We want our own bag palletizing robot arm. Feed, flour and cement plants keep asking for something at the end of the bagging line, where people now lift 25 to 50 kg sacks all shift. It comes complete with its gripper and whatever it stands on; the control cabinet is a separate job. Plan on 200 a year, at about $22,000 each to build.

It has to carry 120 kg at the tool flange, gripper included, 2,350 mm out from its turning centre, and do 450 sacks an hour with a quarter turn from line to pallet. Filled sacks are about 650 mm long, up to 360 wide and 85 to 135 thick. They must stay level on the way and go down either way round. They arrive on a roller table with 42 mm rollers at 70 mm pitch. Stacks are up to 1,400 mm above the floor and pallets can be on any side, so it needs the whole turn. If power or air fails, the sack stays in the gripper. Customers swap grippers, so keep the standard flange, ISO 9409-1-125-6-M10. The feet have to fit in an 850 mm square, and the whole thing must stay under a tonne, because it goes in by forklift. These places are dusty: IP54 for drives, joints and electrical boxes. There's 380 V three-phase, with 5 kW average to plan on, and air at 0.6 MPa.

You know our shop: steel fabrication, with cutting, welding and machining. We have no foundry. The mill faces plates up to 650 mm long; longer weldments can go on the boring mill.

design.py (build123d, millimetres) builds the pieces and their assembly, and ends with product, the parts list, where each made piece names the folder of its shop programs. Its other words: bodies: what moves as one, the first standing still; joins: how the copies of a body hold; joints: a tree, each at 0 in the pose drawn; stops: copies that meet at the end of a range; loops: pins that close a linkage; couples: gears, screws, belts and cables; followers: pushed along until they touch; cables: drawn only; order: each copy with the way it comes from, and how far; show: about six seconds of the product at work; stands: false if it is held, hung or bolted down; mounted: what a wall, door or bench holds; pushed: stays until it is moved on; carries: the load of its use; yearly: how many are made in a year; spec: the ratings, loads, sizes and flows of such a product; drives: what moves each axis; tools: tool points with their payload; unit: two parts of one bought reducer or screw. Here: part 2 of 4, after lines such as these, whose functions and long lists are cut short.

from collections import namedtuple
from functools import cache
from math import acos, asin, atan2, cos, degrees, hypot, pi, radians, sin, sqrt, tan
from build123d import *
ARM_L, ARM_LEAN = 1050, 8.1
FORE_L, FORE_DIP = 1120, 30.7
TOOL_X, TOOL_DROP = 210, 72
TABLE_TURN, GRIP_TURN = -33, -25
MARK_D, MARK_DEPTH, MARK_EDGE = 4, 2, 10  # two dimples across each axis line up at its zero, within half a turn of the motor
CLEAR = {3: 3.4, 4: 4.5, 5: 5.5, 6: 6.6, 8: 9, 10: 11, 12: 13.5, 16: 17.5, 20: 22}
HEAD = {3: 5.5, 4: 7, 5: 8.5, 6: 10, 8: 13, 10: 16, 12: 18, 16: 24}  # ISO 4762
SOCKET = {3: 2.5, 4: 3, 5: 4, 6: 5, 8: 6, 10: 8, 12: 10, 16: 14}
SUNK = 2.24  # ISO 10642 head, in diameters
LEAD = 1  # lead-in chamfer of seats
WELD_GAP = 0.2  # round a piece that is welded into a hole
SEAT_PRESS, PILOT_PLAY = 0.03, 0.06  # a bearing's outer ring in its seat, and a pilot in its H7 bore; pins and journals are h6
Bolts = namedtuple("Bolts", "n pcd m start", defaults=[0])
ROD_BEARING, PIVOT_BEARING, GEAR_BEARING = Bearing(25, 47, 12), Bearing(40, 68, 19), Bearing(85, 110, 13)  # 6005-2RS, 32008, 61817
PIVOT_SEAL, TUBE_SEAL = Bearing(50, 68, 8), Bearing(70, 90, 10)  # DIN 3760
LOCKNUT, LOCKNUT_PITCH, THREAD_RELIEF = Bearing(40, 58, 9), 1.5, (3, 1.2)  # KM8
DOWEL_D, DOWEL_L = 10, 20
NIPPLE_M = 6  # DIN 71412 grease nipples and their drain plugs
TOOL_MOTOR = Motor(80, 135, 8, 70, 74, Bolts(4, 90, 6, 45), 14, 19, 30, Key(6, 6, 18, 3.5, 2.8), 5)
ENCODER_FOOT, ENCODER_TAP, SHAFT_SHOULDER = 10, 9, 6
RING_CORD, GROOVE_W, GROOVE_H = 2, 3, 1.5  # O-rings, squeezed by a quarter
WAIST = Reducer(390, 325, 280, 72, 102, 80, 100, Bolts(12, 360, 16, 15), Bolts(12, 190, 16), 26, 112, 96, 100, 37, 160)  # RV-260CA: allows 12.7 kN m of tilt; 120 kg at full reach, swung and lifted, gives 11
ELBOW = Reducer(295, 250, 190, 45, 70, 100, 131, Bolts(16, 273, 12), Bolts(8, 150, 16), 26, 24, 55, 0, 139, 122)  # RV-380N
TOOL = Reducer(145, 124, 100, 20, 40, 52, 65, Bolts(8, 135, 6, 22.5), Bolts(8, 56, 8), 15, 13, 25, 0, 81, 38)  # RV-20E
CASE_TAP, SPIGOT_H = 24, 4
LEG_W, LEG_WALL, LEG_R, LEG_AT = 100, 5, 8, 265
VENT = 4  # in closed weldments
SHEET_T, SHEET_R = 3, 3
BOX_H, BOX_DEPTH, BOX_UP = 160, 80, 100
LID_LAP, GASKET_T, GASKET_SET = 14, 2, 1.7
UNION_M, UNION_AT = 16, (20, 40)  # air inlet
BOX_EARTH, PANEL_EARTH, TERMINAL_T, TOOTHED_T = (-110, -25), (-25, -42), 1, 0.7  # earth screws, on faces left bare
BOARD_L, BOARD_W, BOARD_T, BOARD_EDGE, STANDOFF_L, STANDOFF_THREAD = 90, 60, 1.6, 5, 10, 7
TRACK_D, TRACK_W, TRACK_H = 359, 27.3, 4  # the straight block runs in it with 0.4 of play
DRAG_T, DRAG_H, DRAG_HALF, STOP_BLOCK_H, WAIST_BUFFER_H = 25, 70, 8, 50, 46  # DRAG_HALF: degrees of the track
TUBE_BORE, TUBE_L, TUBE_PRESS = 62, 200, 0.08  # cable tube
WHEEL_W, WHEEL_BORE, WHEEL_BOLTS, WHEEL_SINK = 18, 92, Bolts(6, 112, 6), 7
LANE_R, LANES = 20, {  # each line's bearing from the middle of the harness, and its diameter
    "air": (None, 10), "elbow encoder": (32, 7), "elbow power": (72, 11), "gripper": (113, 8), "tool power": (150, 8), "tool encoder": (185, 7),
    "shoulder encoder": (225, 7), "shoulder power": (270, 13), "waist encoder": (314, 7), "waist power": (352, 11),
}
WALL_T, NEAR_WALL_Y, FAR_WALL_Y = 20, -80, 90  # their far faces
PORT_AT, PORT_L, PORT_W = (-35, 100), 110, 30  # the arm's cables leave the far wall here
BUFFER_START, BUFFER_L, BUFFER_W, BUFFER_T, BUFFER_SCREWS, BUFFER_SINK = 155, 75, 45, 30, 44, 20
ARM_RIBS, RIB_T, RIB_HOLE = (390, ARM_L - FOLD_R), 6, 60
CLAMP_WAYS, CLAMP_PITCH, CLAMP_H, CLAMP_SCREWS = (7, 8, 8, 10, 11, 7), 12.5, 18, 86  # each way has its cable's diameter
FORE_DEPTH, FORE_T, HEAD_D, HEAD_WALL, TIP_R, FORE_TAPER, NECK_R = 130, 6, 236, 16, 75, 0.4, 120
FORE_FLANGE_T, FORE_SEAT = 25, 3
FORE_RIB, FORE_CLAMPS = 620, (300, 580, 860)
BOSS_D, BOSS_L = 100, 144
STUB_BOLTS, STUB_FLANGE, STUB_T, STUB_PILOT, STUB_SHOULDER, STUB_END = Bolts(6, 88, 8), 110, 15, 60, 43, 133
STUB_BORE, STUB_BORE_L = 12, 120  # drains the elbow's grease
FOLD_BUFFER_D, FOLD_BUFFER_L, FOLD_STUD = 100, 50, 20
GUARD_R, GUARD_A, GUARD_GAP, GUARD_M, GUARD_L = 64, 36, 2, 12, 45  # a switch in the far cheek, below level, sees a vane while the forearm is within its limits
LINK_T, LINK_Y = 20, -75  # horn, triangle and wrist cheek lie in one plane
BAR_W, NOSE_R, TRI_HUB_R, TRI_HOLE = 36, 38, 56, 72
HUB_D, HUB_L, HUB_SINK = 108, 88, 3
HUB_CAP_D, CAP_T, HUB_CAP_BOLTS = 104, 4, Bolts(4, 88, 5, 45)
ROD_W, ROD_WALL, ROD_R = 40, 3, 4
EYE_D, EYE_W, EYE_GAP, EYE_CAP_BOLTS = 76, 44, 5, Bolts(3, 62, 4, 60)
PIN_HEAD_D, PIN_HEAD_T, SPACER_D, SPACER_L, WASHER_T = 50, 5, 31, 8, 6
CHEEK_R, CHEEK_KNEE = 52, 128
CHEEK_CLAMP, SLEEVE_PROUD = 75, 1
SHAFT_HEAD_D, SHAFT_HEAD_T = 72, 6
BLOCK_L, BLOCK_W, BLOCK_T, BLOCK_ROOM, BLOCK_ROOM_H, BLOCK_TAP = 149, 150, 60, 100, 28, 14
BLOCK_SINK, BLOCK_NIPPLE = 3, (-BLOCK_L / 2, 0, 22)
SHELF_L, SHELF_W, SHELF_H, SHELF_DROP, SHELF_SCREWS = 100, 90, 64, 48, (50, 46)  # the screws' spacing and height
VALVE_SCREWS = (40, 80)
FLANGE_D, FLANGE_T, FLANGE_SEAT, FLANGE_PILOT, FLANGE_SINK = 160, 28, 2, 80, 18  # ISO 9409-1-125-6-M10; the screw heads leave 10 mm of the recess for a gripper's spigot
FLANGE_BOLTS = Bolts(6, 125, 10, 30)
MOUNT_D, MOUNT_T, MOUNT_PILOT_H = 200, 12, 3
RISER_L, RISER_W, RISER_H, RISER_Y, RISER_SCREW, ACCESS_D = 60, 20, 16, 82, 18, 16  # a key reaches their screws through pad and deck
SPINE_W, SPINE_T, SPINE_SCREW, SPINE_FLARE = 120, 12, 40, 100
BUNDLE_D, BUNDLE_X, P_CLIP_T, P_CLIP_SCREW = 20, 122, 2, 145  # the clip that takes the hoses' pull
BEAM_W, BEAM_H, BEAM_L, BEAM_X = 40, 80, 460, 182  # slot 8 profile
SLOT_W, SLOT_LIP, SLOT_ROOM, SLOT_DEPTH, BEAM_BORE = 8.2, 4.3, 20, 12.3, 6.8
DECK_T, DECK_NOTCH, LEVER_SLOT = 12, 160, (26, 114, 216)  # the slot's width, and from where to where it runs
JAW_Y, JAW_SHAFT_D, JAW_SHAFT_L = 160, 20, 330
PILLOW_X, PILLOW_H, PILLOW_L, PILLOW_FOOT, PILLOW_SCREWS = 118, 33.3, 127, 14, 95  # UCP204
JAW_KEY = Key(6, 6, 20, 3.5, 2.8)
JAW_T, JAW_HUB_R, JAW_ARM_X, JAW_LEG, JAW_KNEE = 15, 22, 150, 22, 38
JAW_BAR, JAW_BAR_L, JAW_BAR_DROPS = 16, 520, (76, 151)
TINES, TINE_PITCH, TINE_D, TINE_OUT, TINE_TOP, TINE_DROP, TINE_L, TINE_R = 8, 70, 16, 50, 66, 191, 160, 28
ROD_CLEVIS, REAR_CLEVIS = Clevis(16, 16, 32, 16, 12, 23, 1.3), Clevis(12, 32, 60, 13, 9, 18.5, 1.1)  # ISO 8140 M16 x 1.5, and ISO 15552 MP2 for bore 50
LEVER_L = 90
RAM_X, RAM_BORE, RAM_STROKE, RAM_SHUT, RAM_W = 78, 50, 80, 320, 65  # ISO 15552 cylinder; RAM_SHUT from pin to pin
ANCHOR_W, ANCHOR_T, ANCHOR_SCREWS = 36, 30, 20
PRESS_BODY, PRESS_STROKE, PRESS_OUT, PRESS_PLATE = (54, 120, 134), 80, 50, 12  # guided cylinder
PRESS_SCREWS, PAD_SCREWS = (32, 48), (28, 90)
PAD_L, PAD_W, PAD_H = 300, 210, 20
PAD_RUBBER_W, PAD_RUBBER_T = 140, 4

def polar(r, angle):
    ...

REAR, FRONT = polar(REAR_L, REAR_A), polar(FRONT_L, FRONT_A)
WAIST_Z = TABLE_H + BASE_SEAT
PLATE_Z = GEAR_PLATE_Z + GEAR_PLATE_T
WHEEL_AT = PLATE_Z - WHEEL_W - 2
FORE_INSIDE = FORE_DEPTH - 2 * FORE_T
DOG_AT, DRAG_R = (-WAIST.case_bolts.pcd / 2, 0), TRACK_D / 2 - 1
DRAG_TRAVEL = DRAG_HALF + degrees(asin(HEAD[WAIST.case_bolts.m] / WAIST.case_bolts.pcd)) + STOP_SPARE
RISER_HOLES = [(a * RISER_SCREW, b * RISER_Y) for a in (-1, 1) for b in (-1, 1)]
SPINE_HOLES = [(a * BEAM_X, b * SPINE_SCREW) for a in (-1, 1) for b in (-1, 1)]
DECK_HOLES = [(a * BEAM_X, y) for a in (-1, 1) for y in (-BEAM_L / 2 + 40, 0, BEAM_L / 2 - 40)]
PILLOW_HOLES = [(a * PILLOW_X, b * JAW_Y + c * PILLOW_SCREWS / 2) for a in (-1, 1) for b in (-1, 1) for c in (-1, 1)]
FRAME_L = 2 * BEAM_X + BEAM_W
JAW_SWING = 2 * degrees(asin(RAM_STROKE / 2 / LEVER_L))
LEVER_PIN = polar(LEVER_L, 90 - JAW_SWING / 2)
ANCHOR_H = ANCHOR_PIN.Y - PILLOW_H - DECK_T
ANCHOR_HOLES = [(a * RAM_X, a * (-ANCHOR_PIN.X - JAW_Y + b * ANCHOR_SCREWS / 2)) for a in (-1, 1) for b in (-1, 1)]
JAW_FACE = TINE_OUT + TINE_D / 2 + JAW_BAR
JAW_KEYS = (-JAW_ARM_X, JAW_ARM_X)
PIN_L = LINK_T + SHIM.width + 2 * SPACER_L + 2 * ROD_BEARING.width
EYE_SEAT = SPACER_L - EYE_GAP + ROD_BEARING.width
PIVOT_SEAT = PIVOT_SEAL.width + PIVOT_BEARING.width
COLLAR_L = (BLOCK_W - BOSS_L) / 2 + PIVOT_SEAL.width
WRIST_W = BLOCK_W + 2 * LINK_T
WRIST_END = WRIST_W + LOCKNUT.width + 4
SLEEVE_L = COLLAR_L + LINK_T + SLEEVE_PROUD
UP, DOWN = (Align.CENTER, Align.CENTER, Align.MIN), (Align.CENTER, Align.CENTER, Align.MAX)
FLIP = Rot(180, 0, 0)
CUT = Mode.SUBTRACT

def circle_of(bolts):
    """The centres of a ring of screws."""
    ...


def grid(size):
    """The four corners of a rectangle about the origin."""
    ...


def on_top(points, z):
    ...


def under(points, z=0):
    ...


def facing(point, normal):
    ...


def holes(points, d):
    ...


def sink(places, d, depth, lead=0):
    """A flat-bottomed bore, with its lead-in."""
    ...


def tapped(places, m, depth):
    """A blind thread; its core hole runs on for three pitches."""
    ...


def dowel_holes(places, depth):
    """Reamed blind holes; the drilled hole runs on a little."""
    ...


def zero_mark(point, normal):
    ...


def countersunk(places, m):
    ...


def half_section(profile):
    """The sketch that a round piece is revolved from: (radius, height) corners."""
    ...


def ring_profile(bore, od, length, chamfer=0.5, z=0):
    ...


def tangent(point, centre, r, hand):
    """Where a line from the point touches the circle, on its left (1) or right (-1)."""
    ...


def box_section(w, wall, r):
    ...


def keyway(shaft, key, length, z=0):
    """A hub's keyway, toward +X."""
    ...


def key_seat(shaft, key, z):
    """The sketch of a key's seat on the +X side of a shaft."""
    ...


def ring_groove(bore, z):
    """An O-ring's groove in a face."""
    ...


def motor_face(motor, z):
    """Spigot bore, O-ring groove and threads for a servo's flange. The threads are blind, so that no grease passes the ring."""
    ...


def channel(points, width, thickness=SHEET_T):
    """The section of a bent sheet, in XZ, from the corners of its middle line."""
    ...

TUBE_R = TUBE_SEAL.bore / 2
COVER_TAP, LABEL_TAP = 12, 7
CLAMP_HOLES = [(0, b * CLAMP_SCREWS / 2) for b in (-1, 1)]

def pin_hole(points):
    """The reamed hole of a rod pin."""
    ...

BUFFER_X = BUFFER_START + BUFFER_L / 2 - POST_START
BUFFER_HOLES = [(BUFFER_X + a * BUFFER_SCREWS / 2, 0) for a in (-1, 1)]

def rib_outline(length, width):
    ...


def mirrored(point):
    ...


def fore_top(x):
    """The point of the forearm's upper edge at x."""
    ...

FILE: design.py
def make_forearm_rib():
    with BuildPart() as rib:
        extrude(rib_outline(2 * (fore_top(FORE_RIB + RIB_T).Y - FORE_T), FORE_INSIDE), RIB_T)
    return rib.part


HEAD_MARK = (0, HEAD_D / 2, MARK_EDGE)


def make_head_tube():
    with BuildPart() as tube:
        Cylinder(HEAD_D / 2, FORE_INSIDE, align=UP)
        Hole(HEAD_D / 2 - HEAD_WALL)
        zero_mark(HEAD_MARK, (0, 1, 0))
    return tube.part


def make_head_flange():
    with BuildPart() as flange:
        Cylinder(HEAD_D / 2 - HEAD_WALL - WELD_GAP, FORE_FLANGE_T, align=UP)
        sink([Pos(0, 0, FORE_FLANGE_T)], ELBOW.out, FORE_SEAT, LEAD)
        ring_groove(ELBOW.ring, FORE_FLANGE_T - FORE_SEAT)
        Hole(STUB_PILOT / 2)
        holes(circle_of(ELBOW.out_bolts), CLEAR[ELBOW.out_bolts.m])
        holes(circle_of(STUB_BOLTS), STUB_BOLTS.m)
    return flange.part


def housing_profile(od, length, low, high, bearing=PIVOT_BEARING, shoulder=3):
    """A sleeve with a bearing's seat at each end."""
    seat, land = (bearing.od - SEAT_PRESS) / 2, bearing.od / 2 - shoulder
    return [(seat, 0, LEAD), (od / 2, 0, 1), (od / 2, length, 1), (seat, length, LEAD), (seat, length - high), (land, length - high), (land, low), (seat, low)]


WRIST_BOSS = housing_profile(BOSS_D, BOSS_L, PIVOT_SEAT, PIVOT_SEAT)


def make_wrist_boss():
    with BuildPart() as boss:
        revolve(half_section(WRIST_BOSS), Axis.Z)
    return boss.part


def threaded_end(z0, z1):
    """The M40 x 1.5 end of a pivot, for a KM8 nut, behind its relief."""
    r, (width, depth) = LOCKNUT.bore / 2, THREAD_RELIEF
    return [(r, z0 - width), (r - depth, z0 - width), (r - depth, z0), (r, z0), (r, z1, depth), (0, z1)]


STUB_NUT = STUB_SHOULDER + HUB_L - PIVOT_SEAL.width - HUB_SINK
TRIANGLE_STUB = [(0, -5), ((STUB_PILOT - PILOT_PLAY) / 2, -5, 1), ((STUB_PILOT - PILOT_PLAY) / 2, 0), (STUB_FLANGE / 2, 0), (STUB_FLANGE / 2, STUB_T, 1), (PIVOT_SEAL.bore / 2, STUB_T), (PIVOT_SEAL.bore / 2, STUB_SHOULDER, 1), (PIVOT_BEARING.bore / 2, STUB_SHOULDER), *threaded_end(STUB_NUT, STUB_END)]


def make_triangle_stub():
    # The film of flange sealant under it is left out
    with BuildPart() as stub:
        revolve(half_section(TRIANGLE_STUB), Axis.Z)
        holes(circle_of(STUB_BOLTS), CLEAR[STUB_BOLTS.m])
        sink(under([(0, 0)], TRIANGLE_STUB[0][1]), STUB_BORE, STUB_BORE_L)
        Hole(NIPPLE_M / 2)
    return stub.part


# ---- Triangle and rods
CAP_TAP = 10


def make_triangle():
    with BuildPart() as triangle:
        with BuildSketch() as outline:
            for a, b in ((Vector(), REAR), (Vector(), FRONT), (REAR, FRONT)):
                with Locations((a + b) / 2):
                    Rectangle((b - a).length, BAR_W, rotation=degrees(atan2((b - a).Y, (b - a).X)))
            Circle(TRI_HUB_R)
            with Locations(REAR, FRONT):
                Circle(NOSE_R)
            fillet(outline.vertices(), 4)
            Circle(TRI_HOLE / 2, mode=CUT)
        extrude(amount=LINK_T)
        pin_hole([REAR, FRONT])
        tapped(on_top(circle_of(HUB_CAP_BOLTS), LINK_T), HUB_CAP_BOLTS.m, CAP_TAP)
    return triangle.part


TRIANGLE_HUB = housing_profile(HUB_D, HUB_L, PIVOT_SEAT, HUB_SINK + PIVOT_BEARING.width)


def make_triangle_hub():
    with BuildPart() as hub:
        revolve(half_section(TRIANGLE_HUB), Axis.Z)
    return hub.part


def cap_profile(d, pilot):
    return [(0, -1.5), (pilot / 2 - 0.2, -1.5, 0.5), (pilot / 2 - 0.2, 0), (d / 2, 0), (d / 2, CAP_T, 1), (0, CAP_T)]


HUB_CAP, EYE_CAP = cap_profile(HUB_CAP_D, TRI_HOLE), cap_profile(EYE_D, ROD_BEARING.od)


def make_hub_cap():
    with BuildPart() as cap:
        revolve(half_section(HUB_CAP), Axis.Z)
        countersunk(on_top(circle_of(HUB_CAP_BOLTS), CAP_T), HUB_CAP_BOLTS.m)
    return cap.part


def make_eye_cap():
    with BuildPart() as cap:
        revolve(half_section(EYE_CAP), Axis.Z)
        countersunk(on_top(circle_of(EYE_CAP_BOLTS), CAP_T), EYE_CAP_BOLTS.m)
    return cap.part


ROD_START = sqrt(EYE_D**2 - ROD_W**2) / 2
ROD_VENT = 100


def rod_tube(centres):
    """A square tube along X, coped to an eye at each end."""
    extrude(Plane.YZ.offset(ROD_START) * box_section(ROD_W, ROD_WALL, ROD_R), centres - 2 * ROD_START)
    holes([(0, 0), (centres, 0)], EYE_D)


def make_rear_rod():
    with BuildPart() as rod:
        rod_tube(ARM_L)
        sink([Pos(ROD_VENT, 0, ROD_W / 2)], VENT, 2 * ROD_WALL)
    return rod.part


def make_upper_rod():
    with BuildPart() as rod:
        rod_tube(FORE_L)
        sink([Pos(ROD_VENT, 0, ROD_W / 2)], VENT, 2 * ROD_WALL)
    return rod.part


ROD_EYE = housing_profile(EYE_D, EYE_W, EYE_SEAT, EYE_W - EYE_SEAT - SPACER_L, ROD_BEARING, 2)


def make_rod_eye():
    with BuildPart() as eye:
        revolve(half_section(ROD_EYE), Axis.Z)
        tapped(on_top(circle_of(EYE_CAP_BOLTS), EYE_W), EYE_CAP_BOLTS.m, CAP_TAP)
    return eye.part


PIN_END, PIN_TAP = PIN_L - 1.5, 18  # short, so that its washer clamps the bearings and spacers
ROD_PIN = [(0, -PIN_HEAD_T), (PIN_HEAD_D / 2, -PIN_HEAD_T, 1.5), (PIN_HEAD_D / 2, 0), (ROD_BEARING.bore / 2, 0), (ROD_BEARING.bore / 2, PIN_END, 1), (0, PIN_END)]
PIN_SPACER = ring_profile(ROD_BEARING.bore + 0.2, SPACER_D, SPACER_L, 0.3)
PIN_WASHER = [(CLEAR[8] / 2, 0), (SPACER_D / 2, 0), (SPACER_D / 2, WASHER_T, 0.5), (SUNK * 4, WASHER_T), (CLEAR[8] / 2, WASHER_T - SUNK * 4 + CLEAR[8] / 2)]


def make_rod_pin():
    with BuildPart() as pin:
        revolve(half_section(ROD_PIN), Axis.Z)
        tapped([Pos(0, 0, PIN_END)], 8, PIN_TAP)
    return pin.part


def make_pin_spacer():
    with BuildPart() as spacer:
        revolve(half_section(PIN_SPACER), Axis.Z)
    return spacer.part


def make_pin_washer():
    with BuildPart() as washer:
        revolve(half_section(PIN_WASHER), Axis.Z)
    return washer.part


# ---- Wrist
CHEEK_L = FRONT.X + NOSE_R


def make_lever_cheek():
    knee = (CHEEK_KNEE, CHEEK_R)
    with BuildPart() as cheek:
        with BuildSketch() as outline:
            Polygon((0, -CHEEK_R), (CHEEK_L, -CHEEK_R), (CHEEK_L, FRONT.Y), tangent(knee, FRONT, NOSE_R, 1), knee, (0, CHEEK_R), align=None)
            Circle(CHEEK_R)
            with Locations(FRONT):
                Circle(NOSE_R)
            fillet([outline.vertices().sort_by_distance(p)[0] for p in ((*knee, 0), (CHEEK_L, -CHEEK_R, 0))], 8)
        extrude(amount=LINK_T)
        sink([Pos(0, 0, LINK_T)], PIVOT_BEARING.bore, LINK_T, LEAD)
        pin_hole([FRONT])
    return cheek.part


CHEEK_CLAMP_HOLES = [(CHEEK_CLAMP, y) for _, y in CLAMP_HOLES]
GUARD_AT, CHEEK_MARK = polar(GUARD_R, GUARD_A), (TOOL_X, CHEEK_R - MARK_EDGE, LINK_T)


def make_far_cheek():
    with BuildPart() as cheek:
        with BuildSketch() as outline:
            Rectangle(CHEEK_L, 2 * CHEEK_R, align=(Align.MIN, Align.CENTER))
            fillet(outline.vertices().group_by(Axis.X)[-1], 8)
            Circle(CHEEK_R)
        extrude(amount=LINK_T)
        sink([Pos(0, 0, LINK_T)], PIVOT_SEAL.bore, LINK_T, LEAD)
        tapped(on_top(CHEEK_CLAMP_HOLES, LINK_T), 5, CAP_TAP)
        holes([GUARD_AT], GUARD_M)
        zero_mark(CHEEK_MARK, (0, 0, 1))
    return cheek.part


SHELF_HOLES = [(BLOCK_L / 2, b * SHELF_SCREWS[0] / 2, SHELF_SCREWS[1] - SHELF_DROP + TOOL_DROP - TOOL.seat) for b in (-1, 1)]


def make_wrist_block():
    """Between the cheeks: the tool reducer below, its motor above."""
    with BuildPart() as block:
        with Locations((0, 0, -BLOCK_SINK)):
            Box(BLOCK_L, BLOCK_W, BLOCK_T + BLOCK_SINK, align=UP)
        sink(under([(0, 0)], -BLOCK_SINK), TOOL.od + 1, BLOCK_SINK)
        motor_face(TOOL_MOTOR, BLOCK_T)
        sink([FLIP], TOOL.body, TOOL.case - TOOL.seat + 1, 0.5)
        sink([FLIP], BLOCK_ROOM, BLOCK_ROOM_H)
        tapped(under(circle_of(TOOL.case_bolts)), TOOL.case_bolts.m, BLOCK_TAP)
        sink([facing(BLOCK_NIPPLE, (-1, 0, 0))], NIPPLE_M, BLOCK_L / 4)
        tapped([facing(p, (1, 0, 0)) for p in SHELF_HOLES], 6, COVER_TAP)
    return block.part


WRIST_SHAFT = [(0, -SHAFT_HEAD_T), (SHAFT_HEAD_D / 2, -SHAFT_HEAD_T, 2), (SHAFT_HEAD_D / 2, 0), (PIVOT_BEARING.bore / 2, 0), *threaded_end(WRIST_W, WRIST_END)]
WRIST_COLLAR = ring_profile(PIVOT_BEARING.bore + 0.2, PIVOT_SEAL.bore, COLLAR_L)
WRIST_SLEEVE = ring_profile(PIVOT_BEARING.bore, PIVOT_SEAL.bore, SLEEVE_L)


def make_wrist_shaft():
    with BuildPart() as shaft:
        revolve(half_section(WRIST_SHAFT), Axis.Z)
    return shaft.part


def make_wrist_collar():
    with BuildPart() as collar:
        revolve(half_section(WRIST_COLLAR), Axis.Z)
    return collar.part


def make_wrist_sleeve():
    """Slides in the far cheek, so that the locknut sets the bearings' preload."""
    with BuildPart() as sleeve:
        revolve(half_section(WRIST_SLEEVE), Axis.Z)
    return sleeve.part


SHELF_LINE = [(SHEET_T / 2, SHELF_H), (SHEET_T / 2, SHEET_T / 2), (SHELF_L, SHEET_T / 2)]


def make_valve_shelf():
    with BuildPart() as shelf:
        extrude(channel(SHELF_LINE, SHELF_W), SHELF_W, dir=(0, -1, 0))
        sink([facing((SHEET_T, y, SHELF_SCREWS[1]), (1, 0, 0)) for _, y, _ in SHELF_HOLES], CLEAR[6], SHEET_T)
        holes([(x, 0) for x in VALVE_SCREWS], CLEAR[5])
    return shelf.part


FLANGE_EYE, FLANGE_EYE_PITCH = 16, 1.5  # for the plug that drains the tool reducer
TOOL_FLANGE = [(FLANGE_PILOT / 2, 0, LEAD), (FLANGE_D / 2, 0, 1), (FLANGE_D / 2, FLANGE_T, 1), (TOOL.out / 2, FLANGE_T, 0.5), (TOOL.out / 2, FLANGE_T - FLANGE_SEAT), (FLANGE_EYE / 2, FLANGE_T - FLANGE_SEAT), (FLANGE_EYE / 2, FLANGE_SINK), (FLANGE_PILOT / 2, FLANGE_SINK)]
FLANGE_DOWEL, FLANGE_MARK = (FLANGE_BOLTS.pcd / 2, 0), (0, FLANGE_D / 2, FLANGE_T - MARK_EDGE)


def make_tool_flange():
    with BuildPart() as flange:
        revolve(half_section(TOOL_FLANGE), Axis.Z)
        holes(circle_of(TOOL.out_bolts), CLEAR[TOOL.out_bolts.m])
        holes(circle_of(FLANGE_BOLTS), FLANGE_BOLTS.m)
        dowel_holes(under([FLANGE_DOWEL]), DOWEL_L / 2)
        ring_groove(TOOL.ring, FLANGE_T - FLANGE_SEAT)
        zero_mark(FLANGE_MARK, (0, 1, 0))
    return flange.part


# ---- Gripper
MOUNT_EYE = 50
GRIPPER_MOUNT = [(MOUNT_EYE / 2, -MOUNT_T), (MOUNT_D / 2, -MOUNT_T, 1), (MOUNT_D / 2, 0, 1), ((FLANGE_PILOT - PILOT_PLAY) / 2, 0), ((FLANGE_PILOT - PILOT_PLAY) / 2, MOUNT_PILOT_H, 0.5), (MOUNT_EYE / 2, MOUNT_PILOT_H)]


def make_gripper_mount():
    with BuildPart() as mount:
        revolve(half_section(GRIPPER_MOUNT), Axis.Z)
        holes(circle_of(FLANGE_BOLTS), CLEAR[FLANGE_BOLTS.m])
        sink(on_top([FLANGE_DOWEL], 0), DOWEL_D, MOUNT_T, 0.5)
        holes(RISER_HOLES, 8)
    return mount.part


def make_riser():
    with BuildPart() as riser:
        Box(RISER_W, RISER_L, RISER_H, align=UP)
        holes([(0, -RISER_SCREW), (0, RISER_SCREW)], CLEAR[8])
    return riser.part


def make_spine():
    with BuildPart() as spine:
        with BuildSketch():
            RectangleRounded(FRAME_L, SPINE_W, 8)
            Polygon(*[(a * x, a * y) for a in (1, -1) for x, y in ((SPINE_FLARE, SPINE_W / 2), (RISER_L / 2, RISER_Y + RISER_W / 2), (-RISER_L / 2, RISER_Y + RISER_W / 2), (-SPINE_FLARE, SPINE_W / 2))], align=None)
        extrude(amount=SPINE_T)
        holes(RISER_HOLES + SPINE_HOLES + grid(PRESS_SCREWS), CLEAR[8])
        holes([(P_CLIP_SCREW, 0)], 6)
    return spine.part


def slot_corners(middle, way):
    """A T-slot in the face that looks that way, counter-clockwise."""
    half = [(SLOT_W / 2, 0), (SLOT_W / 2, SLOT_LIP), (SLOT_ROOM / 2, SLOT_LIP), (SLOT_ROOM / 2, SLOT_LIP + 2.7), (SLOT_W / 2 + 0.4, SLOT_DEPTH)]
    return [Vector(middle) + polar(hand * s, way + 90) - polar(depth, way) for hand in (-1, 1) for s, depth in half[::-hand]]


def beam_corners():
    w, h, c = BEAM_W / 2, BEAM_H / 2, 1.5
    half = [Vector(w, c - h), *slot_corners((w, -w), 0), *slot_corners((w, w), 0), Vector(w, h - c), Vector(w - c, h), *slot_corners((0, h), 90), Vector(c - w, h)]
    return [(round(a * p.X, 3), round(a * p.Y, 3)) for a in (1, -1) for p in half]


BEAM_VOID = [(a * x, a * y) for a in (1, -1) for x, y in ((16, -6.5), (16, 6.5), (11.5, 6.5), (5, 13), (-5, 13), (-11.5, 6.5))]
BEAM_BORES = [(0, -BEAM_W / 2), (0, BEAM_W / 2)]


def make_cross_beam():
    with BuildPart() as beam:
        with BuildSketch():
            Polygon(*beam_corners(), align=None)
            Polygon(*BEAM_VOID, align=None, mode=CUT)
            with Locations(*BEAM_BORES):
                Circle(BEAM_BORE / 2, mode=CUT)
        extrude(amount=BEAM_L / 2, both=True)
    return beam.part


def make_deck():
    slot_w, slot0, slot1 = LEVER_SLOT
    with BuildPart() as deck:
        with BuildSketch() as outline:
            Rectangle(FRAME_L, BEAM_L)
            with Locations(*grid((2 * JAW_ARM_X, BEAM_L))):
                Rectangle(JAW_T + 7, BEAM_L - 2 * DECK_NOTCH, mode=CUT)
            with Locations(*[(a * RAM_X, -a * (slot0 + slot1) / 2) for a in (-1, 1)]):
                Rectangle(slot_w, slot1 - slot0, mode=CUT)
            Rectangle(PRESS_BODY[0] + 8, PRESS_BODY[1] + 8, mode=CUT)
            fillet(outline.vertices(), 5)
        extrude(amount=DECK_T)
        holes(DECK_HOLES + ANCHOR_HOLES, CLEAR[8])
        holes(PILLOW_HOLES, 10)
        holes(RISER_HOLES, ACCESS_D)
    return deck.part


JAW_SHAFT = [(0, -JAW_SHAFT_L / 2), (JAW_SHAFT_D / 2, -JAW_SHAFT_L / 2, 1), (JAW_SHAFT_D / 2, JAW_SHAFT_L / 2, 1), (0, JAW_SHAFT_L / 2)]


def make_jaw_shaft():
    with BuildPart() as shaft:
        revolve(half_section(JAW_SHAFT), Axis.Z)
        for z in JAW_KEYS:
            extrude(key_seat(JAW_SHAFT_D, JAW_KEY, z), JAW_KEY.h, mode=CUT)
    return shaft.part


JAW_ARM_HOLES = [(JAW_FACE + JAW_LEG, -drop, JAW_T / 2) for drop in JAW_BAR_DROPS]


def make_jaw_arm():
    knee, crook, end = (JAW_FACE + JAW_LEG, -JAW_KNEE), (JAW_FACE, -JAW_KNEE - JAW_LEG), -JAW_BAR_DROPS[-1] - 14
    with BuildPart() as arm:
        with BuildSketch() as outline:
            Polygon(tangent(crook, (0, 0), JAW_HUB_R, 1), crook, (crook[0], end), (knee[0], end), knee, tangent(knee, (0, 0), JAW_HUB_R, -1), align=None)
            Circle(JAW_HUB_R)
            for corner, r in ((knee, 35), (crook, 8)):
                fillet(outline.vertices().sort_by_distance((*corner, 0))[0], r)
        extrude(amount=JAW_T)
        sink([Pos(0, 0, JAW_T)], JAW_SHAFT_D, JAW_T, 0.5)
        keyway(JAW_SHAFT_D, JAW_KEY, JAW_T)
        sink([facing((-JAW_HUB_R, 0, JAW_T / 2), (-1, 0, 0))], 6, JAW_HUB_R)
        sink([facing(p, (1, 0, 0)) for p in JAW_ARM_HOLES], CLEAR[8], JAW_LEG)
    return arm.part


def make_jaw_lever():
    spread = degrees(acos((JAW_HUB_R - ROD_CLEVIS.nose) / LEVER_L))
    low, high = (90 - JAW_SWING / 2 + hand * spread for hand in (-1, 1))
    with BuildPart() as lever:
        with BuildSketch():
            Polygon(polar(JAW_HUB_R, low), LEVER_PIN + polar(ROD_CLEVIS.nose, low), LEVER_PIN + polar(ROD_CLEVIS.nose, high), polar(JAW_HUB_R, high), align=None)
            Circle(JAW_HUB_R)
            with Locations(LEVER_PIN):
                Circle(ROD_CLEVIS.nose)
        extrude(amount=JAW_T)
        holes([(0, 0)], JAW_SHAFT_D + 2 * WELD_GAP)
        sink([Pos(LEVER_PIN.X, LEVER_PIN.Y, JAW_T)], ROD_CLEVIS.pin, JAW_T, 0.5)
    return lever.part


def make_jaw_bar():
    with BuildPart() as bar:
        Box(JAW_BAR, JAW_BAR, JAW_BAR_L)
        sink([facing((JAW_BAR / 2, 0, a * JAW_ARM_X), (1, 0, 0)) for a in (-1, 1)], 8, JAW_BAR)
    return bar.part


TINE_CHAMFER = 2


def make_tine():
    with BuildPart() as tine:
        with BuildLine() as path:
            FilletPolyline((0, -TINE_TOP), (0, -TINE_DROP), (-TINE_L, -TINE_DROP), radius=TINE_R)
        with BuildSketch(Plane.XZ.offset(TINE_TOP)):
            Circle(TINE_D / 2)
        sweep(path=path.line)
        chamfer([face.edge() for face in tine.faces().filter_by(GeomType.PLANE)], TINE_CHAMFER)
    return tine.part


ANCHOR_TAP = 15
ANCHOR_TAPS = [(a * ANCHOR_SCREWS / 2, -ANCHOR_H, ANCHOR_T / 2) for a in (-1, 1)]


def make_cylinder_anchor():
    foot, knee = ([(a * ANCHOR_W / 2, y) for a in (-1, 1)] for y in (-ANCHOR_H, ANCHOR_TAP - ANCHOR_H))
    with BuildPart() as anchor:
        with BuildSketch():
            Polygon(*foot, knee[1], tangent(knee[1], (0, 0), REAR_CLEVIS.nose, -1), tangent(knee[0], (0, 0), REAR_CLEVIS.nose, 1), knee[0], align=None)
            Circle(REAR_CLEVIS.nose)
        extrude(amount=ANCHOR_T)
        sink([Pos(0, 0, ANCHOR_T)], REAR_CLEVIS.pin, ANCHOR_T, 0.5)
        tapped([facing(p, (0, -1, 0)) for p in ANCHOR_TAPS], 8, ANCHOR_TAP)
    return anchor.part


PAD_LINE = [(a * (PAD_W - SHEET_T) / 2, z) for a in (-1, 1) for z in (PAD_H, SHEET_T / 2)[::-a]]


def make_press_pad():
    with BuildPart() as pad:
        extrude(channel(PAD_LINE, PAD_L), PAD_L, dir=(0, -1, 0))
        holes(grid(PAD_SCREWS[::-1]), CLEAR[6])
        holes([p[::-1] for p in RISER_HOLES], ACCESS_D)
    return pad.part


def make_pad_rubber():
    """Keeps the sack from sliding along the forks."""
    with BuildPart() as rubber:
        Box(PAD_L, PAD_RUBBER_W, PAD_RUBBER_T, align=UP)
        holes(grid(PAD_SCREWS), HEAD[6] + 4)
    return rubber.part


# ---- Bought parts
@cache
def ring(bore, od, length):
    with BuildPart() as part:
        revolve(half_section(ring_profile(bore, od, length, 0.3)), Axis.Z)
    return part.part


def hex_socket(z, flats, depth):
    with BuildSketch(Plane.XY.offset(z)) as socket:
        RegularPolygon(flats / 2, 6, major_radius=False)
    extrude(socket.sketch, -depth, mode=CUT)


@cache
def screw(m, length, head="cap"):
    """ISO 4762 cap, ISO 7380 button, ISO 10642 sunk or ISO 4026 set screw."""
    r, dome = m / 2, {3: 5.7, 5: 9.5, 6: 10.5, 8: 14}.get(m, 0) / 2
    crown = {
        "cap": [(r, 0), (HEAD[m] / 2, 0), (HEAD[m] / 2, m, m / 10), (0, m)],
        "button": [(r, 0), (dome, 0), (dome, 0.1 * m), (0.8 * dome, 0.35 * m), (0.45 * dome, 0.55 * m), (0, 0.55 * m)],
        "sunk": [(r, r - SUNK * r), (SUNK * r, 0), (0, 0)],
        "set": [(r, 0), (0, 0)],
    }[head]
    with BuildPart() as part:
        revolve(half_section([(0, -length), (r, -length, min(0.6, m / 10)), *crown]), Axis.Z)
        hex_socket(crown[-1][1], SOCKET[m] if head == "cap" else 0.55 * m, 0.55 * m if head == "cap" else 0.4 * m)
    return part.part


@cache
def nut(m, flats, height):
    with BuildPart() as part:
        with BuildSketch():
            RegularPolygon(flats / 2, 6, major_radius=False)
        extrude(amount=height)
        Hole(m / 2)
    return part.part


@cache
def dowel(length=DOWEL_L):
    with BuildPart() as part:
        revolve(half_section([(0, 0), (DOWEL_D / 2, 0, 1), (DOWEL_D / 2, length, 1), (0, length)]), Axis.Z)
    return part.part


@cache
def standoff():
    with BuildPart() as part:
        with BuildSketch():
            RegularPolygon(2.75, 6, major_radius=False)
        extrude(amount=STANDOFF_L)
        Cylinder(1.5, STANDOFF_THREAD, align=DOWN)
        sink([Pos(0, 0, STANDOFF_L)], 3, STANDOFF_THREAD)
    return part.part


@cache
def stop_buffer():
    with BuildPart() as part:
        with Locations((BUFFER_X, 0)):
            Box(BUFFER_L, BUFFER_W, BUFFER_T, align=UP)
        holes(BUFFER_HOLES, CLEAR[6])
        sink(on_top(BUFFER_HOLES, BUFFER_T), HEAD[6] + 1, BUFFER_SINK)
    return part.part


@cache
def waist_buffer():
    """A curved strip, as it lies in the track."""
    with BuildPart() as part:
        revolve(half_section(ring_profile(TRACK_D - DRAG_T, TRACK_D + DRAG_T, WAIST_BUFFER_H)), Axis.Z, 180 - 2 * DRAG_HALF - DRAG_TRAVEL)
    return part.part


def fold_buffer():
    with BuildPart() as part:
        revolve(half_section([(0, -FOLD_STUD), (6, -FOLD_STUD, 1), (6, 0), (FOLD_BUFFER_D / 2, 0, 1), (FOLD_BUFFER_D / 2, FOLD_BUFFER_L, 8), (0, FOLD_BUFFER_L)]), Axis.Z)
    return part.part


def guard_switch():
    """Its sensing face is the origin."""
    with BuildPart() as part:
        revolve(half_section([(0, 0), (GUARD_M / 2, 0, 0.5), (GUARD_M / 2, GUARD_L - 6), (4, GUARD_L - 6), (4, GUARD_L, 1), (0, GUARD_L)]), Axis.Z)
    return part.part


def flange_plug():
    height = FLANGE_T - FLANGE_SEAT - FLANGE_SINK
    with BuildPart() as part:
        revolve(half_section([(0, -height), (FLANGE_EYE / 2, -height, 1), (FLANGE_EYE / 2, 0), (0, 0)]), Axis.Z)
        hex_socket(0, 8, 4)
    return part.part


@cache
def o_ring(bore):
    with BuildPart() as part:
        Torus((bore + RING_CORD) / 2, RING_CORD / 2)
    return part.part


@cache
def parallel_key(shaft, key):
    with BuildPart() as part:
        extrude(key_seat(shaft, key, 0), key.h)
    return part.part


@cache
def ball_ring(bearing, outer):
    """The balls are drawn as one hoop on the inner ring"""
    split, ball = round(bearing.bore + 0.32 * (bearing.od - bearing.bore)), 0.28 * (bearing.od - bearing.bore)
    inner, outside = (split + 0.1, bearing.od) if outer else (bearing.bore, split)
    with BuildPart() as part:
        with BuildSketch(Plane.XZ):
            with Locations((inner / 2, 0)):
                Rectangle((outside - inner) / 2, bearing.width, align=(Align.MIN, Align.MIN))
            with Locations(((bearing.bore + bearing.od) / 4, bearing.width / 2)):
                Circle(ball / 2 + 0.05 * outer, mode=CUT if outer else Mode.ADD)
        revolve(axis=Axis.Z)
    return part.part

@cache
def taper_ring(outer):
    """Cup or cone of a 32008; the cone's back is at z = 0."""
    bore, od, width = PIVOT_BEARING.bore / 2, PIVOT_BEARING.od / 2, PIVOT_BEARING.width
    cup = [(31.55, 4.5), (od, 4.5), (od, width, 0.5), (28.05, width), (28.05, 17)]
    cone = [(bore, 0, 0.5), (25, 0), (26, 1.5), (31.5, 1.5), (31.5, 4.5), (28, 17), (25, 17), (24, width), (bore, width, 0.5)]
    with BuildPart() as part:
        revolve(half_section(cup if outer else cone), Axis.Z)
    return part.part


@cache
def lip_seal(bore, od, width):
    wall = (od - bore) / 8
    with BuildPart() as part:
        revolve(half_section([(bore / 2, 0), (od / 2, 0, 0.3), (od / 2, width, 0.3), (od / 2 - wall, width), (od / 2 - wall, wall), (bore / 2 + wall, wall), (bore / 2 + wall, width - 1), (bore / 2, width - 1)]), Axis.Z)
    return part.part


@cache
def locknut():
    with BuildPart() as part:
        revolve(half_section([(LOCKNUT.bore / 2, 0), (25, 0), (LOCKNUT.od / 2, 2), (LOCKNUT.od / 2, LOCKNUT.width), (LOCKNUT.bore / 2, LOCKNUT.width)]), Axis.Z)
        with PolarLocations(LOCKNUT.od / 2, 4):
            Box(5, 6, 2 * LOCKNUT.width, mode=CUT)
    return part.part


@cache
def grease_nipple():
    with BuildPart() as part:
        revolve(half_section([(0, -5.5), (NIPPLE_M / 2, -5.5, 0.5), (NIPPLE_M / 2, 3), (2.2, 5), (3.2, 7.5), (2, 10), (0, 10)]), Axis.Z)
        with BuildSketch():
            RegularPolygon(3.5, 6, major_radius=False)
        extrude(amount=3)
    return part.part


def motor_rooms(motor):
    """Depths behind the flange at which winding and brake begin and end, and at which the encoder's housing does."""
    return [round(share * motor.length) for share in (0.13, 0.6, 0.64, 0.79, 0.81, 0.94)]


def motor_plugs(motor):
    """Depth, diameter and reach of the power socket and of the encoder's socket, on the -X side."""
    return [(round(depth * motor.length), round(d * motor.frame), round(0.88 * motor.frame)) for depth, d in ((0.62, 0.22), (0.875, 0.16))]


def encoder_holes(motor):
    return [(0, round(b * 0.42 * motor.frame)) for b in (-1, 1)]


def motor_section(w, front, back, inset=0):
    """A length of a motor's housing, its corners hollowed for the screws."""
    with BuildSketch(Plane.XY.offset(-front)) as section:
        Rectangle(w - 2 * inset, w - 2 * inset)
        with Locations(*grid((0.9 * w, 0.9 * w))):
            Circle(0.15 * w, mode=CUT)
    extrude(section.sketch, front - back)


def motor_socket(w, depth, d, reach):
    with Locations(facing((2 - w / 2, 0, -depth), (-1, 0, 0))):
        Box(d + 2, d + 2, 8, align=UP)
        Cylinder(d / 2, 0.3 * w, align=UP)
        Cylinder(0.38 * d, reach + 2 - w / 2, align=UP)


@cache
def motor_frame(motor):
    w, (coil0, coil1, brake0, brake1, encoder, _) = motor.frame, motor_rooms(motor)
    with BuildPart() as part:
        with BuildSketch():
            RectangleRounded(w, w, w / 16)
        extrude(amount=-motor.flange)
        for front, back, inset in ((motor.flange, coil0, 0), (coil0, coil1, 2), (coil1, encoder, 0)):
            motor_section(w, front, back, inset)
        Cylinder((motor.spigot - PILOT_PLAY) / 2, 4, align=UP)
        motor_socket(w, *motor_plugs(motor)[0])
        sink([Pos(0, 0, -coil0)], 0.84 * w, coil1 - coil0)
        sink([Pos(0, 0, -brake0)], 0.72 * w, brake1 - brake0)
        sink(under(encoder_holes(motor), -encoder), 4, ENCODER_TAP)
        holes([(0, 0)], motor.shaft + 0.1)
        holes(circle_of(motor.bolts), CLEAR[motor.bolts.m])
    return part.part


@cache
def motor_winding(motor):
    w, (coil0, coil1, *_) = motor.frame, motor_rooms(motor)
    with BuildPart() as part:
        revolve(half_section([(0.25 * w + 0.6, -coil1, 4), (0.42 * w, -coil1, 4), (0.42 * w, -coil0, 4), (0.25 * w + 0.6, -coil0, 4)]), Axis.Z)
    return part.part


@cache
def motor_brake(motor):
    w, (_, _, brake0, brake1, *_) = motor.frame, motor_rooms(motor)
    with BuildPart() as part:
        revolve(half_section([(motor.shaft / 2 + 0.2, -brake1), (0.36 * w, -brake1), (0.36 * w, -brake0 - 10), (0.3 * w, -brake0 - 10), (0.3 * w, -brake0 - 6), (0.36 * w, -brake0 - 6), (0.36 * w, -brake0), (motor.shaft / 2 + 0.2, -brake0)]), Axis.Z)
    return part.part


@cache
def motor_encoder(motor):
    """The motor's tail: a housing with the reading head round the shaft's end, a round cap, and its socket."""
    w, (*_, encoder, end) = motor.frame, motor_rooms(motor)
    with BuildPart() as part:
        motor_section(w, encoder, end)
        revolve(half_section([(0, -motor.length), (0.27 * w, -motor.length, 3), (0.27 * w, -end), (0, -end)]), Axis.Z)
        motor_socket(w, *motor_plugs(motor)[1])
        revolve(half_section(ring_profile(0.4 * w, 0.7 * w, end - encoder - 2, 0.3, 3 - end)), Axis.Z, mode=CUT)
        sink([Pos(0, 0, -encoder)], 10.2, 11)
        sink(on_top(encoder_holes(motor), -encoder), CLEAR[4], ENCODER_FOOT)
        sink(under(encoder_holes(motor), -end), HEAD[4] + 1, end - encoder - ENCODER_FOOT)
    return part.part


def key_at(motor):
    return motor.shaft_l - motor.key.length / 2 - 3


@cache
def motor_rotor(motor):
    r, core, (coil0, coil1, _, brake1, encoder, _) = motor.shaft / 2, motor.frame / 4, motor_rooms(motor)
    with BuildPart() as part:
        revolve(half_section([(0, -encoder - 10), (5, -encoder - 10), (5, -brake1), (r, -brake1), (r, 0.05 - coil1), (core, 0.05 - coil1), (core, -0.05 - coil0), (r, -0.05 - coil0), (r, SPIGOT_H + 0.05), (r + 4, SPIGOT_H + 0.05), (r + 4, SHAFT_SHOULDER), (r, SHAFT_SHOULDER), (r, motor.shaft_l, 1), (0, motor.shaft_l)]), Axis.Z)
        extrude(key_seat(motor.shaft, motor.key, key_at(motor)), motor.key.h, mode=CUT)
        sink([Pos(0, 0, motor.shaft_l)], motor.end_m, 3 * motor.end_m + 1)
    return part.part


def races(reducer):
    """Radii of the main bearings' inner and outer seats, and the heights at which the lower one begins and ends."""
    return 0.45 * reducer.out, round(reducer.out / 2 + 0.22 * (reducer.body - reducer.out)), round(0.18 * reducer.case), round(0.36 * reducer.case)


def case_start(reducer):
    return round(0.09 * reducer.case + 0.5)


def case_ring(reducer):
    """Bore and height of the O-ring that seals a reducer's case: on the face of the hollow one, else round the spigot."""
    return (reducer.body + 5, reducer.seat - GROOVE_H / 2) if reducer.hollow else (reducer.body - 3.6, reducer.seat + 6)


@cache
def reducer_case(reducer):
    _, bore, low, high = races(reducer)
    body, od, top, upper = (reducer.body - PILOT_PLAY) / 2, reducer.od / 2, max(reducer.case, reducer.seat + SPIGOT_H - 0.5), reducer.case - high + low
    ring_bore, ring_z = case_ring(reducer)
    with BuildPart() as part:
        revolve(half_section([(bore, case_start(reducer)), (body, case_start(reducer), 1), (body, reducer.flange), (od, reducer.flange, 1), (od, reducer.seat, 1), (body, reducer.seat), (body, top, 1), (bore, top), (bore, upper), (bore - 3, upper), (bore - 3, high), (bore, high)]), Axis.Z)
        groove = ring_profile(ring_bore - 1, ring_bore + 5, 3, 0.1, reducer.seat - GROOVE_H) if reducer.hollow else ring_profile(ring_bore + 0.4, ring_bore + 8, GROOVE_W, 0.1, ring_z - GROOVE_W / 2)
        revolve(half_section(groove), Axis.Z, mode=CUT)
        if reducer.hollow:
            holes([*circle_of(reducer.case_bolts), DOG_AT], reducer.case_bolts.m)
        else:
            holes(circle_of(reducer.case_bolts), CLEAR[reducer.case_bolts.m])
    return part.part


@cache
def reducer_output(reducer):
    """Output flange and hold flange, with three crankshafts, their planet gears and the two cycloid discs between them."""
    seat, bore, low, high = races(reducer)
    upper, out = reducer.case - high + low, (reducer.out - PILOT_PLAY) / 2
    disc = (upper - high - 3) / 2
    with BuildPart() as part:
        for k, throw in enumerate((1.5, -1.5)):
            with BuildSketch(Plane.XY.offset(high + 1 + k * (disc + 1))):
                with Locations((throw, 0)):
                    Circle(bore - 5)
                    with PolarLocations(reducer.crank, 3, 60):
                        Circle(0.16 * out + 2, mode=CUT)
            extrude(amount=disc)
        revolve(half_section([(0, 0), (out, 0, 1), (out, low - 0.05), (seat, low - 0.05), (seat, high), (0, high)]), Axis.Z)
        revolve(half_section([(0, upper), (seat, upper), (seat, reducer.case + 0.05), (seat + 3, reducer.case + 0.05), (seat + 3, reducer.case + 2), (0, reducer.case + 2)]), Axis.Z)
        with Locations((0, 0, high)):
            with PolarLocations(reducer.crank, 3, 60):
                Cylinder(0.16 * out, upper - high, align=UP)
            with PolarLocations(reducer.crank, 3):
                Cylinder(0.12 * out, reducer.length - high, align=UP)
        with Locations((0, 0, reducer.case + 3)), PolarLocations(reducer.crank, 3):
            Cylinder(reducer.crank - reducer.sun / 2 - 0.3, reducer.length - reducer.case - 3, align=UP)
        if reducer.hollow:
            holes([(0, 0)], reducer.hollow)
            sink([Pos(0, 0, reducer.case + 2)], GEAR_BEARING.od - SEAT_PRESS, GEAR_BEARING.width + 2)
        else:
            sink([Pos(0, 0, reducer.case + 2)], reducer.sun + 4, reducer.case + 2 - high)
        sink(under(circle_of(reducer.out_bolts)), reducer.out_bolts.m, reducer.out_depth)
        sink([FLIP], reducer.ring - 3, 2)
        sink(under(circle_of(Bolts(3, 0.78 * reducer.ring, 0, 30))), round(0.08 * reducer.ring), high)  # the grease's way out
    return part.part


def main_bearings(reducer, at):
    seat, bore, low, high = races(reducer)
    return [at * Pos(0, 0, z) * ring(2 * seat + 0.1, 2 * bore, high - low) for z in (low, reducer.case - high + low)]


def reducer_seal(reducer, at):
    _, bore, low, _ = races(reducer)
    return at * Pos(0, 0, case_start(reducer)) * lip_seal(reducer.out - PILOT_PLAY, 2 * bore, low - 1 - case_start(reducer))


def gear_end(reducer, gap):
    """The input gear's tip, from the face of a motor that stands so far from the reducer's output."""
    return gap - reducer.case - 2


@cache
def input_gear(reducer, motor, gap):
    r, sleeve, tip = motor.shaft / 2, motor.shaft_l + 4, gear_end(reducer, gap)
    with BuildPart() as part:
        revolve(half_section([(r, 8, 0.5), (r + 8, 8, 1), (r + 8, sleeve, 1), (reducer.sun / 2, sleeve), (reducer.sun / 2, tip, 0.5), (CLEAR[motor.end_m] / 2, tip), (CLEAR[motor.end_m] / 2, motor.shaft_l), (r, motor.shaft_l)]), Axis.Z)
        keyway(motor.shaft, motor.key, motor.shaft_l - 8, 8)
    return part.part


WHEEL_SEAT, WHEEL_FLANGE = WHEEL_AT - WAIST_Z, 8


def centre_gear():
    """The waist reducer's hollow input, on which the wheel is screwed."""
    bore, journal, land, sun, top = TUBE_R + 2, GEAR_BEARING.bore / 2, (WHEEL_BORE - PILOT_PLAY) / 2, WAIST.sun / 2, PLATE_Z - WAIST_Z
    low, flange = WAIST.case - GEAR_BEARING.width, WHEEL_SEAT - WHEEL_FLANGE
    with BuildPart() as part:
        revolve(half_section([(bore, low), (journal, low, 1), (journal, WAIST.case), (land, WAIST.case), (land, WAIST.case + 3), (sun, WAIST.case + 3), (sun, WAIST.length), (land, WAIST.length), (land, flange), (sun + 9, flange), (sun + 9, WHEEL_SEAT), (land, WHEEL_SEAT), (land, top), (journal, top), (journal, top + GEAR_BEARING.width, 1), (bore, top + GEAR_BEARING.width)]), Axis.Z)
        sink(on_top(circle_of(WHEEL_BOLTS), WHEEL_SEAT), WHEEL_BOLTS.m, WHEEL_FLANGE)
    return part.part


CONNECTOR_FLANGE, CONNECTOR_TOP = 4, 14


@cache
def heavy_connector(plug):
    length, width = plug.cut
    with BuildPart() as part:
        Box(plug.holes[0] + 10, plug.holes[1] + 11, CONNECTOR_FLANGE, align=DOWN)
        Box(length + 8, width + 1, 28, align=DOWN)
        Box(length - 4, width - 2, CONNECTOR_TOP, align=UP)
        with Locations((0, 0, -28)):
            Box(length, 28, 16, align=UP, mode=CUT)
            for x, columns, rows, pitch, d in plug.contacts:
                with Locations((x, 0)), GridLocations(pitch, pitch, columns, rows):
                    Cylinder(d / 2, 16, align=UP)
            with Locations((3 - length / 2, 11)):
                Box(6, 6, 16, align=UP)  # the key
        holes(grid(plug.holes), CLEAR[4])
    return part.part


def air_union():
    with BuildPart() as part:
        with BuildSketch():
            RegularPolygon(10, 6, major_radius=False)
        extrude(amount=-8)
        Cylinder(UNION_M / 2, 40)
        Hole(4)
    return part.part


@cache
def earth_lug():
    with BuildPart() as part:
        Cylinder(6, TERMINAL_T, align=UP)
        Box(18, 6, TERMINAL_T, align=(Align.MIN, Align.CENTER, Align.MIN))
        with Locations(along_x(10) * Pos(0, 3)):
            Cylinder(2.8, 8, align=UP)
        holes([(0, 0)], CLEAR[6])
    return part.part


def p_clip():
    """Its loop lies along Y at the origin, and its tab on +X."""
    r = BUNDLE_D / 2 + P_CLIP_T
    with BuildPart() as part:
        with BuildSketch(Plane.XZ):
            Rectangle(P_CLIP_SCREW - BUNDLE_X + 7, P_CLIP_T, align=Align.MIN)
            with Locations((0, r)):
                Circle(r - 0.1)
                Circle(BUNDLE_D / 2, mode=CUT)
        extrude(amount=7.5, both=True)
        holes([(P_CLIP_SCREW - BUNDLE_X, 0)], CLEAR[6])
    return part.part


def grommet():
    with BuildPart() as part:
        for z, grow, height in ((-2, 4, 2), (0, 0, WALL_T), (WALL_T, 4, 2)):
            with BuildSketch(Plane.XY.offset(z)):
                SlotOverall(PORT_L + grow, PORT_W + grow)
                SlotOverall(PORT_L - 6, PORT_W - 6, mode=CUT)
            extrude(amount=height)
    return part.part


def lane(name):
    angle = LANES[name][0]
    return polar(LANE_R, angle) if angle is not None else Vector()


@cache
def cord_grip():
    r = TUBE_BORE / 2
    with BuildPart() as part:
        revolve(half_section([(0, -4), (r + 3, -4, 1), (r + 3, 0), (r + 0.2, 0), (r + 0.2, SHEET_T), (r + 1.5, SHEET_T), (r - 1, SHEET_T + 4), (0, SHEET_T + 4)]), Axis.Z)
        for name, (_, d) in LANES.items():
            holes([mirrored(lane(name))], d)
    return part.part


WAYS = [(k - (len(CLAMP_WAYS) - 1) / 2) * CLAMP_PITCH for k in range(len(CLAMP_WAYS))]


@cache
def cable_clamp():
    # Its two halves are drawn as one
    with BuildPart() as part:
        Box(16, CLAMP_SCREWS + 12, CLAMP_H, align=UP)
        for y, d in zip(WAYS, CLAMP_WAYS):
            sink([facing((8, y, CLAMP_H / 2), (1, 0, 0))], d, 16)
        holes(CLAMP_HOLES, CLEAR[5])
    return part.part


VALVE_X0, VALVE_X1, VALVE_W, VALVE_H, FITTING_L = 20, 135, 84, 34, 14
VALVE_OUTLETS = [(VALVE_X0 + 57, y) for y in WAYS] + [(VALVE_X0 + 57 + x, 0) for x in (-13, 13)]  # six hoses, and a socket for each jaw's two reed switches
VALVE_INLET, VALVE_PLUG, VALVE_GUARD = (VALVE_X0 + 14, 28), (VALVE_X0 + 14, 0), (VALVE_X0 + 42, 30)


def valve_island():
    with BuildPart() as part:
        with Locations(((VALVE_X0 + VALVE_X1) / 2, 0)):
            Box(VALVE_X1 - VALVE_X0, VALVE_W, VALVE_H, align=UP)
        chamfer(part.edges().filter_by(Axis.X), 3)
        with Locations((VALVE_X0 + 28, 0, VALVE_H), (VALVE_X1 - 30, 0, VALVE_H)):
            Box(2, VALVE_W, 8, mode=CUT)
        with Locations(*on_top([*VALVE_OUTLETS, VALVE_GUARD], VALVE_H)):
            Cylinder(5.5, FITTING_L, align=UP)
        with Locations(*on_top([VALVE_INLET, VALVE_PLUG], VALVE_H)):
            Cylinder(8, FITTING_L, align=UP)
        with Locations(facing((VALVE_X1 - 15, VALVE_W / 2, VALVE_H / 2), (0, 1, 0))):  # the exhaust valve's knob
            Cylinder(10, 8, align=UP)
            Box(24, 6, 18, align=UP)
        sink(under([(x, 0) for x in VALVE_SCREWS]), 5, 12)
    return part.part


@cache
def t_nut():
    with BuildPart() as part:
        for z, w, h in ((1, SLOT_W - 0.4, SLOT_LIP - 1), (SLOT_LIP, 14, 5)):
            with Locations((0, 0, z)):
                Box(w, 22, h, align=UP)
        Hole(4)
    return part.part


INSERT_R, INSERT_SCREW = 18, 15


@cache
def pillow_block():
    with BuildPart() as part:
        Cylinder(32, 23)
        with Locations((0, PILLOW_H - PILLOW_FOOT / 2)):
            Box(PILLOW_L, PILLOW_FOOT, 38)
        with Locations((0, PILLOW_H / 2)):
            Box(64, PILLOW_H, 23)
        Hole(INSERT_R + 0.05)
        Cylinder(22.05, 14.1, mode=CUT)
        sink([facing((a * PILLOW_SCREWS / 2, PILLOW_H, 0), (0, 1, 0)) for a in (-1, 1)], CLEAR[10], PILLOW_FOOT)
    return part.part


@cache
def pillow_insert():
    with BuildPart() as part:
        revolve(half_section([(JAW_SHAFT_D / 2, -12, 0.5), (INSERT_R, -12), (INSERT_R, -7), (22, -7), (22, 7), (INSERT_R, 7), (INSERT_R - 1, 12), (INSERT_R - 1, 19), (JAW_SHAFT_D / 2, 19, 0.5)]), Axis.Z)
        sink([facing((0, -INSERT_R, INSERT_SCREW), (0, -1, 0))], 6, INSERT_R)
    return part.part


RAM_X0, RAM_X1, RAM_CAP, RAM_ROD, PISTON_L, RAM_PORT_Z = 27, 213, 32, 20, 50, -46
REEDS, REED_L = (RAM_X0 + RAM_CAP + 20, RAM_X1 - RAM_CAP - 20), 28  # jaw open, and jaw shut
RAM_PORTS = (RAM_X0 + RAM_CAP / 2, RAM_X1 - RAM_CAP / 2)
RAM_ROOM = (RAM_X0 + RAM_X1 - PISTON_L - RAM_STROKE) / 2
RAM_LOCK_Y, RAM_LOCK_D, RAM_LOCK_H = -18, 18, 25  # the end lock's housing, beside the front port


def along_x(x):
    return Plane.YZ.offset(x).location


@cache
def ram_barrel():
    """The rear pin is the origin, and the rod leaves along X."""
    with BuildPart() as part:
        for x in (RAM_X0, RAM_X1 - RAM_CAP):
            with BuildSketch(Plane.YZ.offset(x)):
                RectangleRounded(RAM_W, RAM_W, 8)
            extrude(amount=RAM_CAP)
        with Locations(along_x(RAM_X0)):
            Cylinder(RAM_BORE / 2 + 3, RAM_X1 - RAM_X0, align=UP)
            Cylinder(18, RAM_X1 - RAM_X0 + 15, align=UP)
            with GridLocations(46.5, 46.5, 2, 2):
                Cylinder(4, RAM_X1 - RAM_X0, align=UP)
        with BuildSketch():
            Circle(REAR_CLEVIS.nose)
            Rectangle(RAM_X0, 2 * REAR_CLEVIS.nose, align=(Align.MIN, Align.CENTER))
        extrude(amount=REAR_CLEVIS.width / 2, both=True)
        Box(2 * RAM_X0, RAM_W, REAR_CLEVIS.gap, mode=CUT)
        with BuildSketch(Plane.YZ.offset(RAM_X0)):
            RectangleRounded(RAM_W, RAM_W, 8)
        extrude(amount=-8)
        holes([(0, 0)], REAR_CLEVIS.pin)
        with Locations((RAM_PORTS[1], RAM_LOCK_Y, 2 - RAM_W / 2)):
            Cylinder(RAM_LOCK_D / 2, RAM_LOCK_H + 2, align=DOWN)
        for x in RAM_PORTS:  # G1/4 speed-control elbows
            with Locations((x, 0, -RAM_W / 2)):
                Cylinder(7, 21, align=DOWN)
        with Locations(facing((RAM_PORTS[0], 0, RAM_PORT_Z), (0, 1, 0)), facing((RAM_PORTS[1], 0, RAM_PORT_Z), (1, 0, 0))):
            Cylinder(5.5, FITTING_L, align=UP)
        with Locations(*[(x, RAM_BORE / 2 + 2, 0) for x in REEDS]):
            Box(REED_L, 6, 12, align=(Align.CENTER, Align.MIN, Align.CENTER))
        sink([along_x(RAM_ROOM + PISTON_L + RAM_STROKE)], RAM_BORE, PISTON_L + RAM_STROKE)
        sink([along_x(RAM_X1 + 15)], RAM_ROD + 0.1, 60)
    return part.part


@cache
def ram_rod():
    """Piston, rod and clevis, run right out."""
    pin = RAM_SHUT + RAM_STROKE
    with BuildPart() as part:
        with Locations(along_x(RAM_ROOM + RAM_STROKE)):
            Cylinder(RAM_BORE / 2 - 0.05, PISTON_L, align=UP)
            Cylinder(RAM_ROD / 2, pin - 40 - RAM_ROOM - RAM_STROKE, align=UP)
        with BuildSketch(Plane.YZ.offset(pin - 4 * ROD_CLEVIS.pin)):
            RegularPolygon(12, 6, major_radius=False)
        extrude(amount=-8)
        with BuildSketch():
            with Locations((pin, 0)):
                Circle(ROD_CLEVIS.nose)
                Rectangle(4 * ROD_CLEVIS.pin, 2 * ROD_CLEVIS.nose, align=(Align.MAX, Align.CENTER))
        extrude(amount=ROD_CLEVIS.width / 2, both=True)
        with Locations((pin, 0)):
            Box(4 * ROD_CLEVIS.pin, RAM_W, ROD_CLEVIS.gap, mode=CUT)
            Hole(ROD_CLEVIS.pin / 2)
    return part.part


@cache
def clevis_pin(clevis):
    r, half, neck = clevis.pin / 2 - 0.03, clevis.width / 2, clevis.groove / 2
    low, high = half + 0.1, half + 0.15 + clevis.clip_t
    with BuildPart() as part:
        revolve(half_section([(0, -half - 4), (r + 3, -half - 4, 1), (r + 3, -half), (r, -half), (r, low), (neck, low), (neck, high), (r, high), (r, low + 4, 1), (0, low + 4)]), Axis.Z)
    return part.part


@cache
def e_clip(clevis):
    with BuildPart() as part:
        Cylinder(clevis.clip / 2, clevis.clip_t, align=UP)
        Hole(clevis.groove / 2)
        Box(clevis.clip, 0.85 * clevis.groove, clevis.clip_t, align=(Align.MIN, Align.CENTER, Align.MIN), mode=CUT)
    return part.part


GUIDE_Y, GUIDE_D, PRESS_BORE, PRESS_ROOM, PRESS_PISTON = 43, 16, 40, 18, 15
PRESS_PORTS = (22, 58)


def press_body():
    """Hangs from its back face."""
    with BuildPart() as part:
        Box(*PRESS_BODY, align=DOWN)
        chamfer(part.edges().filter_by(Axis.Z), 3)
        with Locations(*[facing((0, -PRESS_BODY[1] / 2, -z), (0, -1, 0)) for z in PRESS_PORTS]):
            Cylinder(5.5, FITTING_L, align=UP)
        holes([(0, -GUIDE_Y), (0, GUIDE_Y)], GUIDE_D + 0.1)
        sink([Pos(0, 0, -PRESS_ROOM)], PRESS_BORE, PRESS_STROKE + PRESS_PISTON)
        sink([Pos(0, 0, -PRESS_BODY[2]) * FLIP], GUIDE_D + 0.1, 30)
        sink(on_top(grid(PRESS_SCREWS), 0), 8, 16)
    return part.part


def press_slide():
    """Piston, rod, guide rods and tool plate, from the plate's face."""
    piston = PRESS_PLATE + 2 + PRESS_BODY[2] - PRESS_ROOM
    with BuildPart() as part:
        Box(PRESS_BODY[0] - 4, PRESS_BODY[1] - 2, PRESS_PLATE, align=UP)
        Cylinder(GUIDE_D / 2, piston, align=UP)
        with Locations((0, 0, piston)):
            Cylinder(PRESS_BORE / 2 - 0.05, PRESS_PISTON, align=DOWN)
        with Locations((0, -GUIDE_Y), (0, GUIDE_Y)):
            Cylinder(GUIDE_D / 2, PRESS_PLATE + PRESS_BODY[2], align=UP)
        sink(under(grid(PAD_SCREWS)), 6, PRESS_PLATE)
    return part.part


# ---- Places
def side(point, y, angle=0):
    """A frame in the arm's plane at depth y, turned by the angle, with Z toward the near side."""
    way = polar(1, angle)
    return Plane((point.X, y, point.Y), x_dir=(way.X, 0, way.Y), z_dir=(0, -1, 0)).location


def away(point, y, angle=0):
    """The same with Z toward the far side."""
    return side(point, y, angle) * FLIP


def in_space(point, y=0):
    """A point of the arm's plane, at depth y."""
    return Vector(point.X, y, point.Y)


def lift(z):
    return Pos(0, 0, z)


def set_out(at, places, part):
    return [at * place * part for place in places]


TABLE = Rot(0, 0, TABLE_TURN)
QUARTERS = [TABLE * Rot(0, 0, a) for a in (0, 90, 180, 270)]
BOX = TABLE * Plane((0, LEG_AT - BOX_DEPTH / 2, BOX_UP), x_dir=(-1, 0, 0), z_dir=(0, 1, 0)).location
PANEL = BOX * lift(BOX_DEPTH + GASKET_SET)
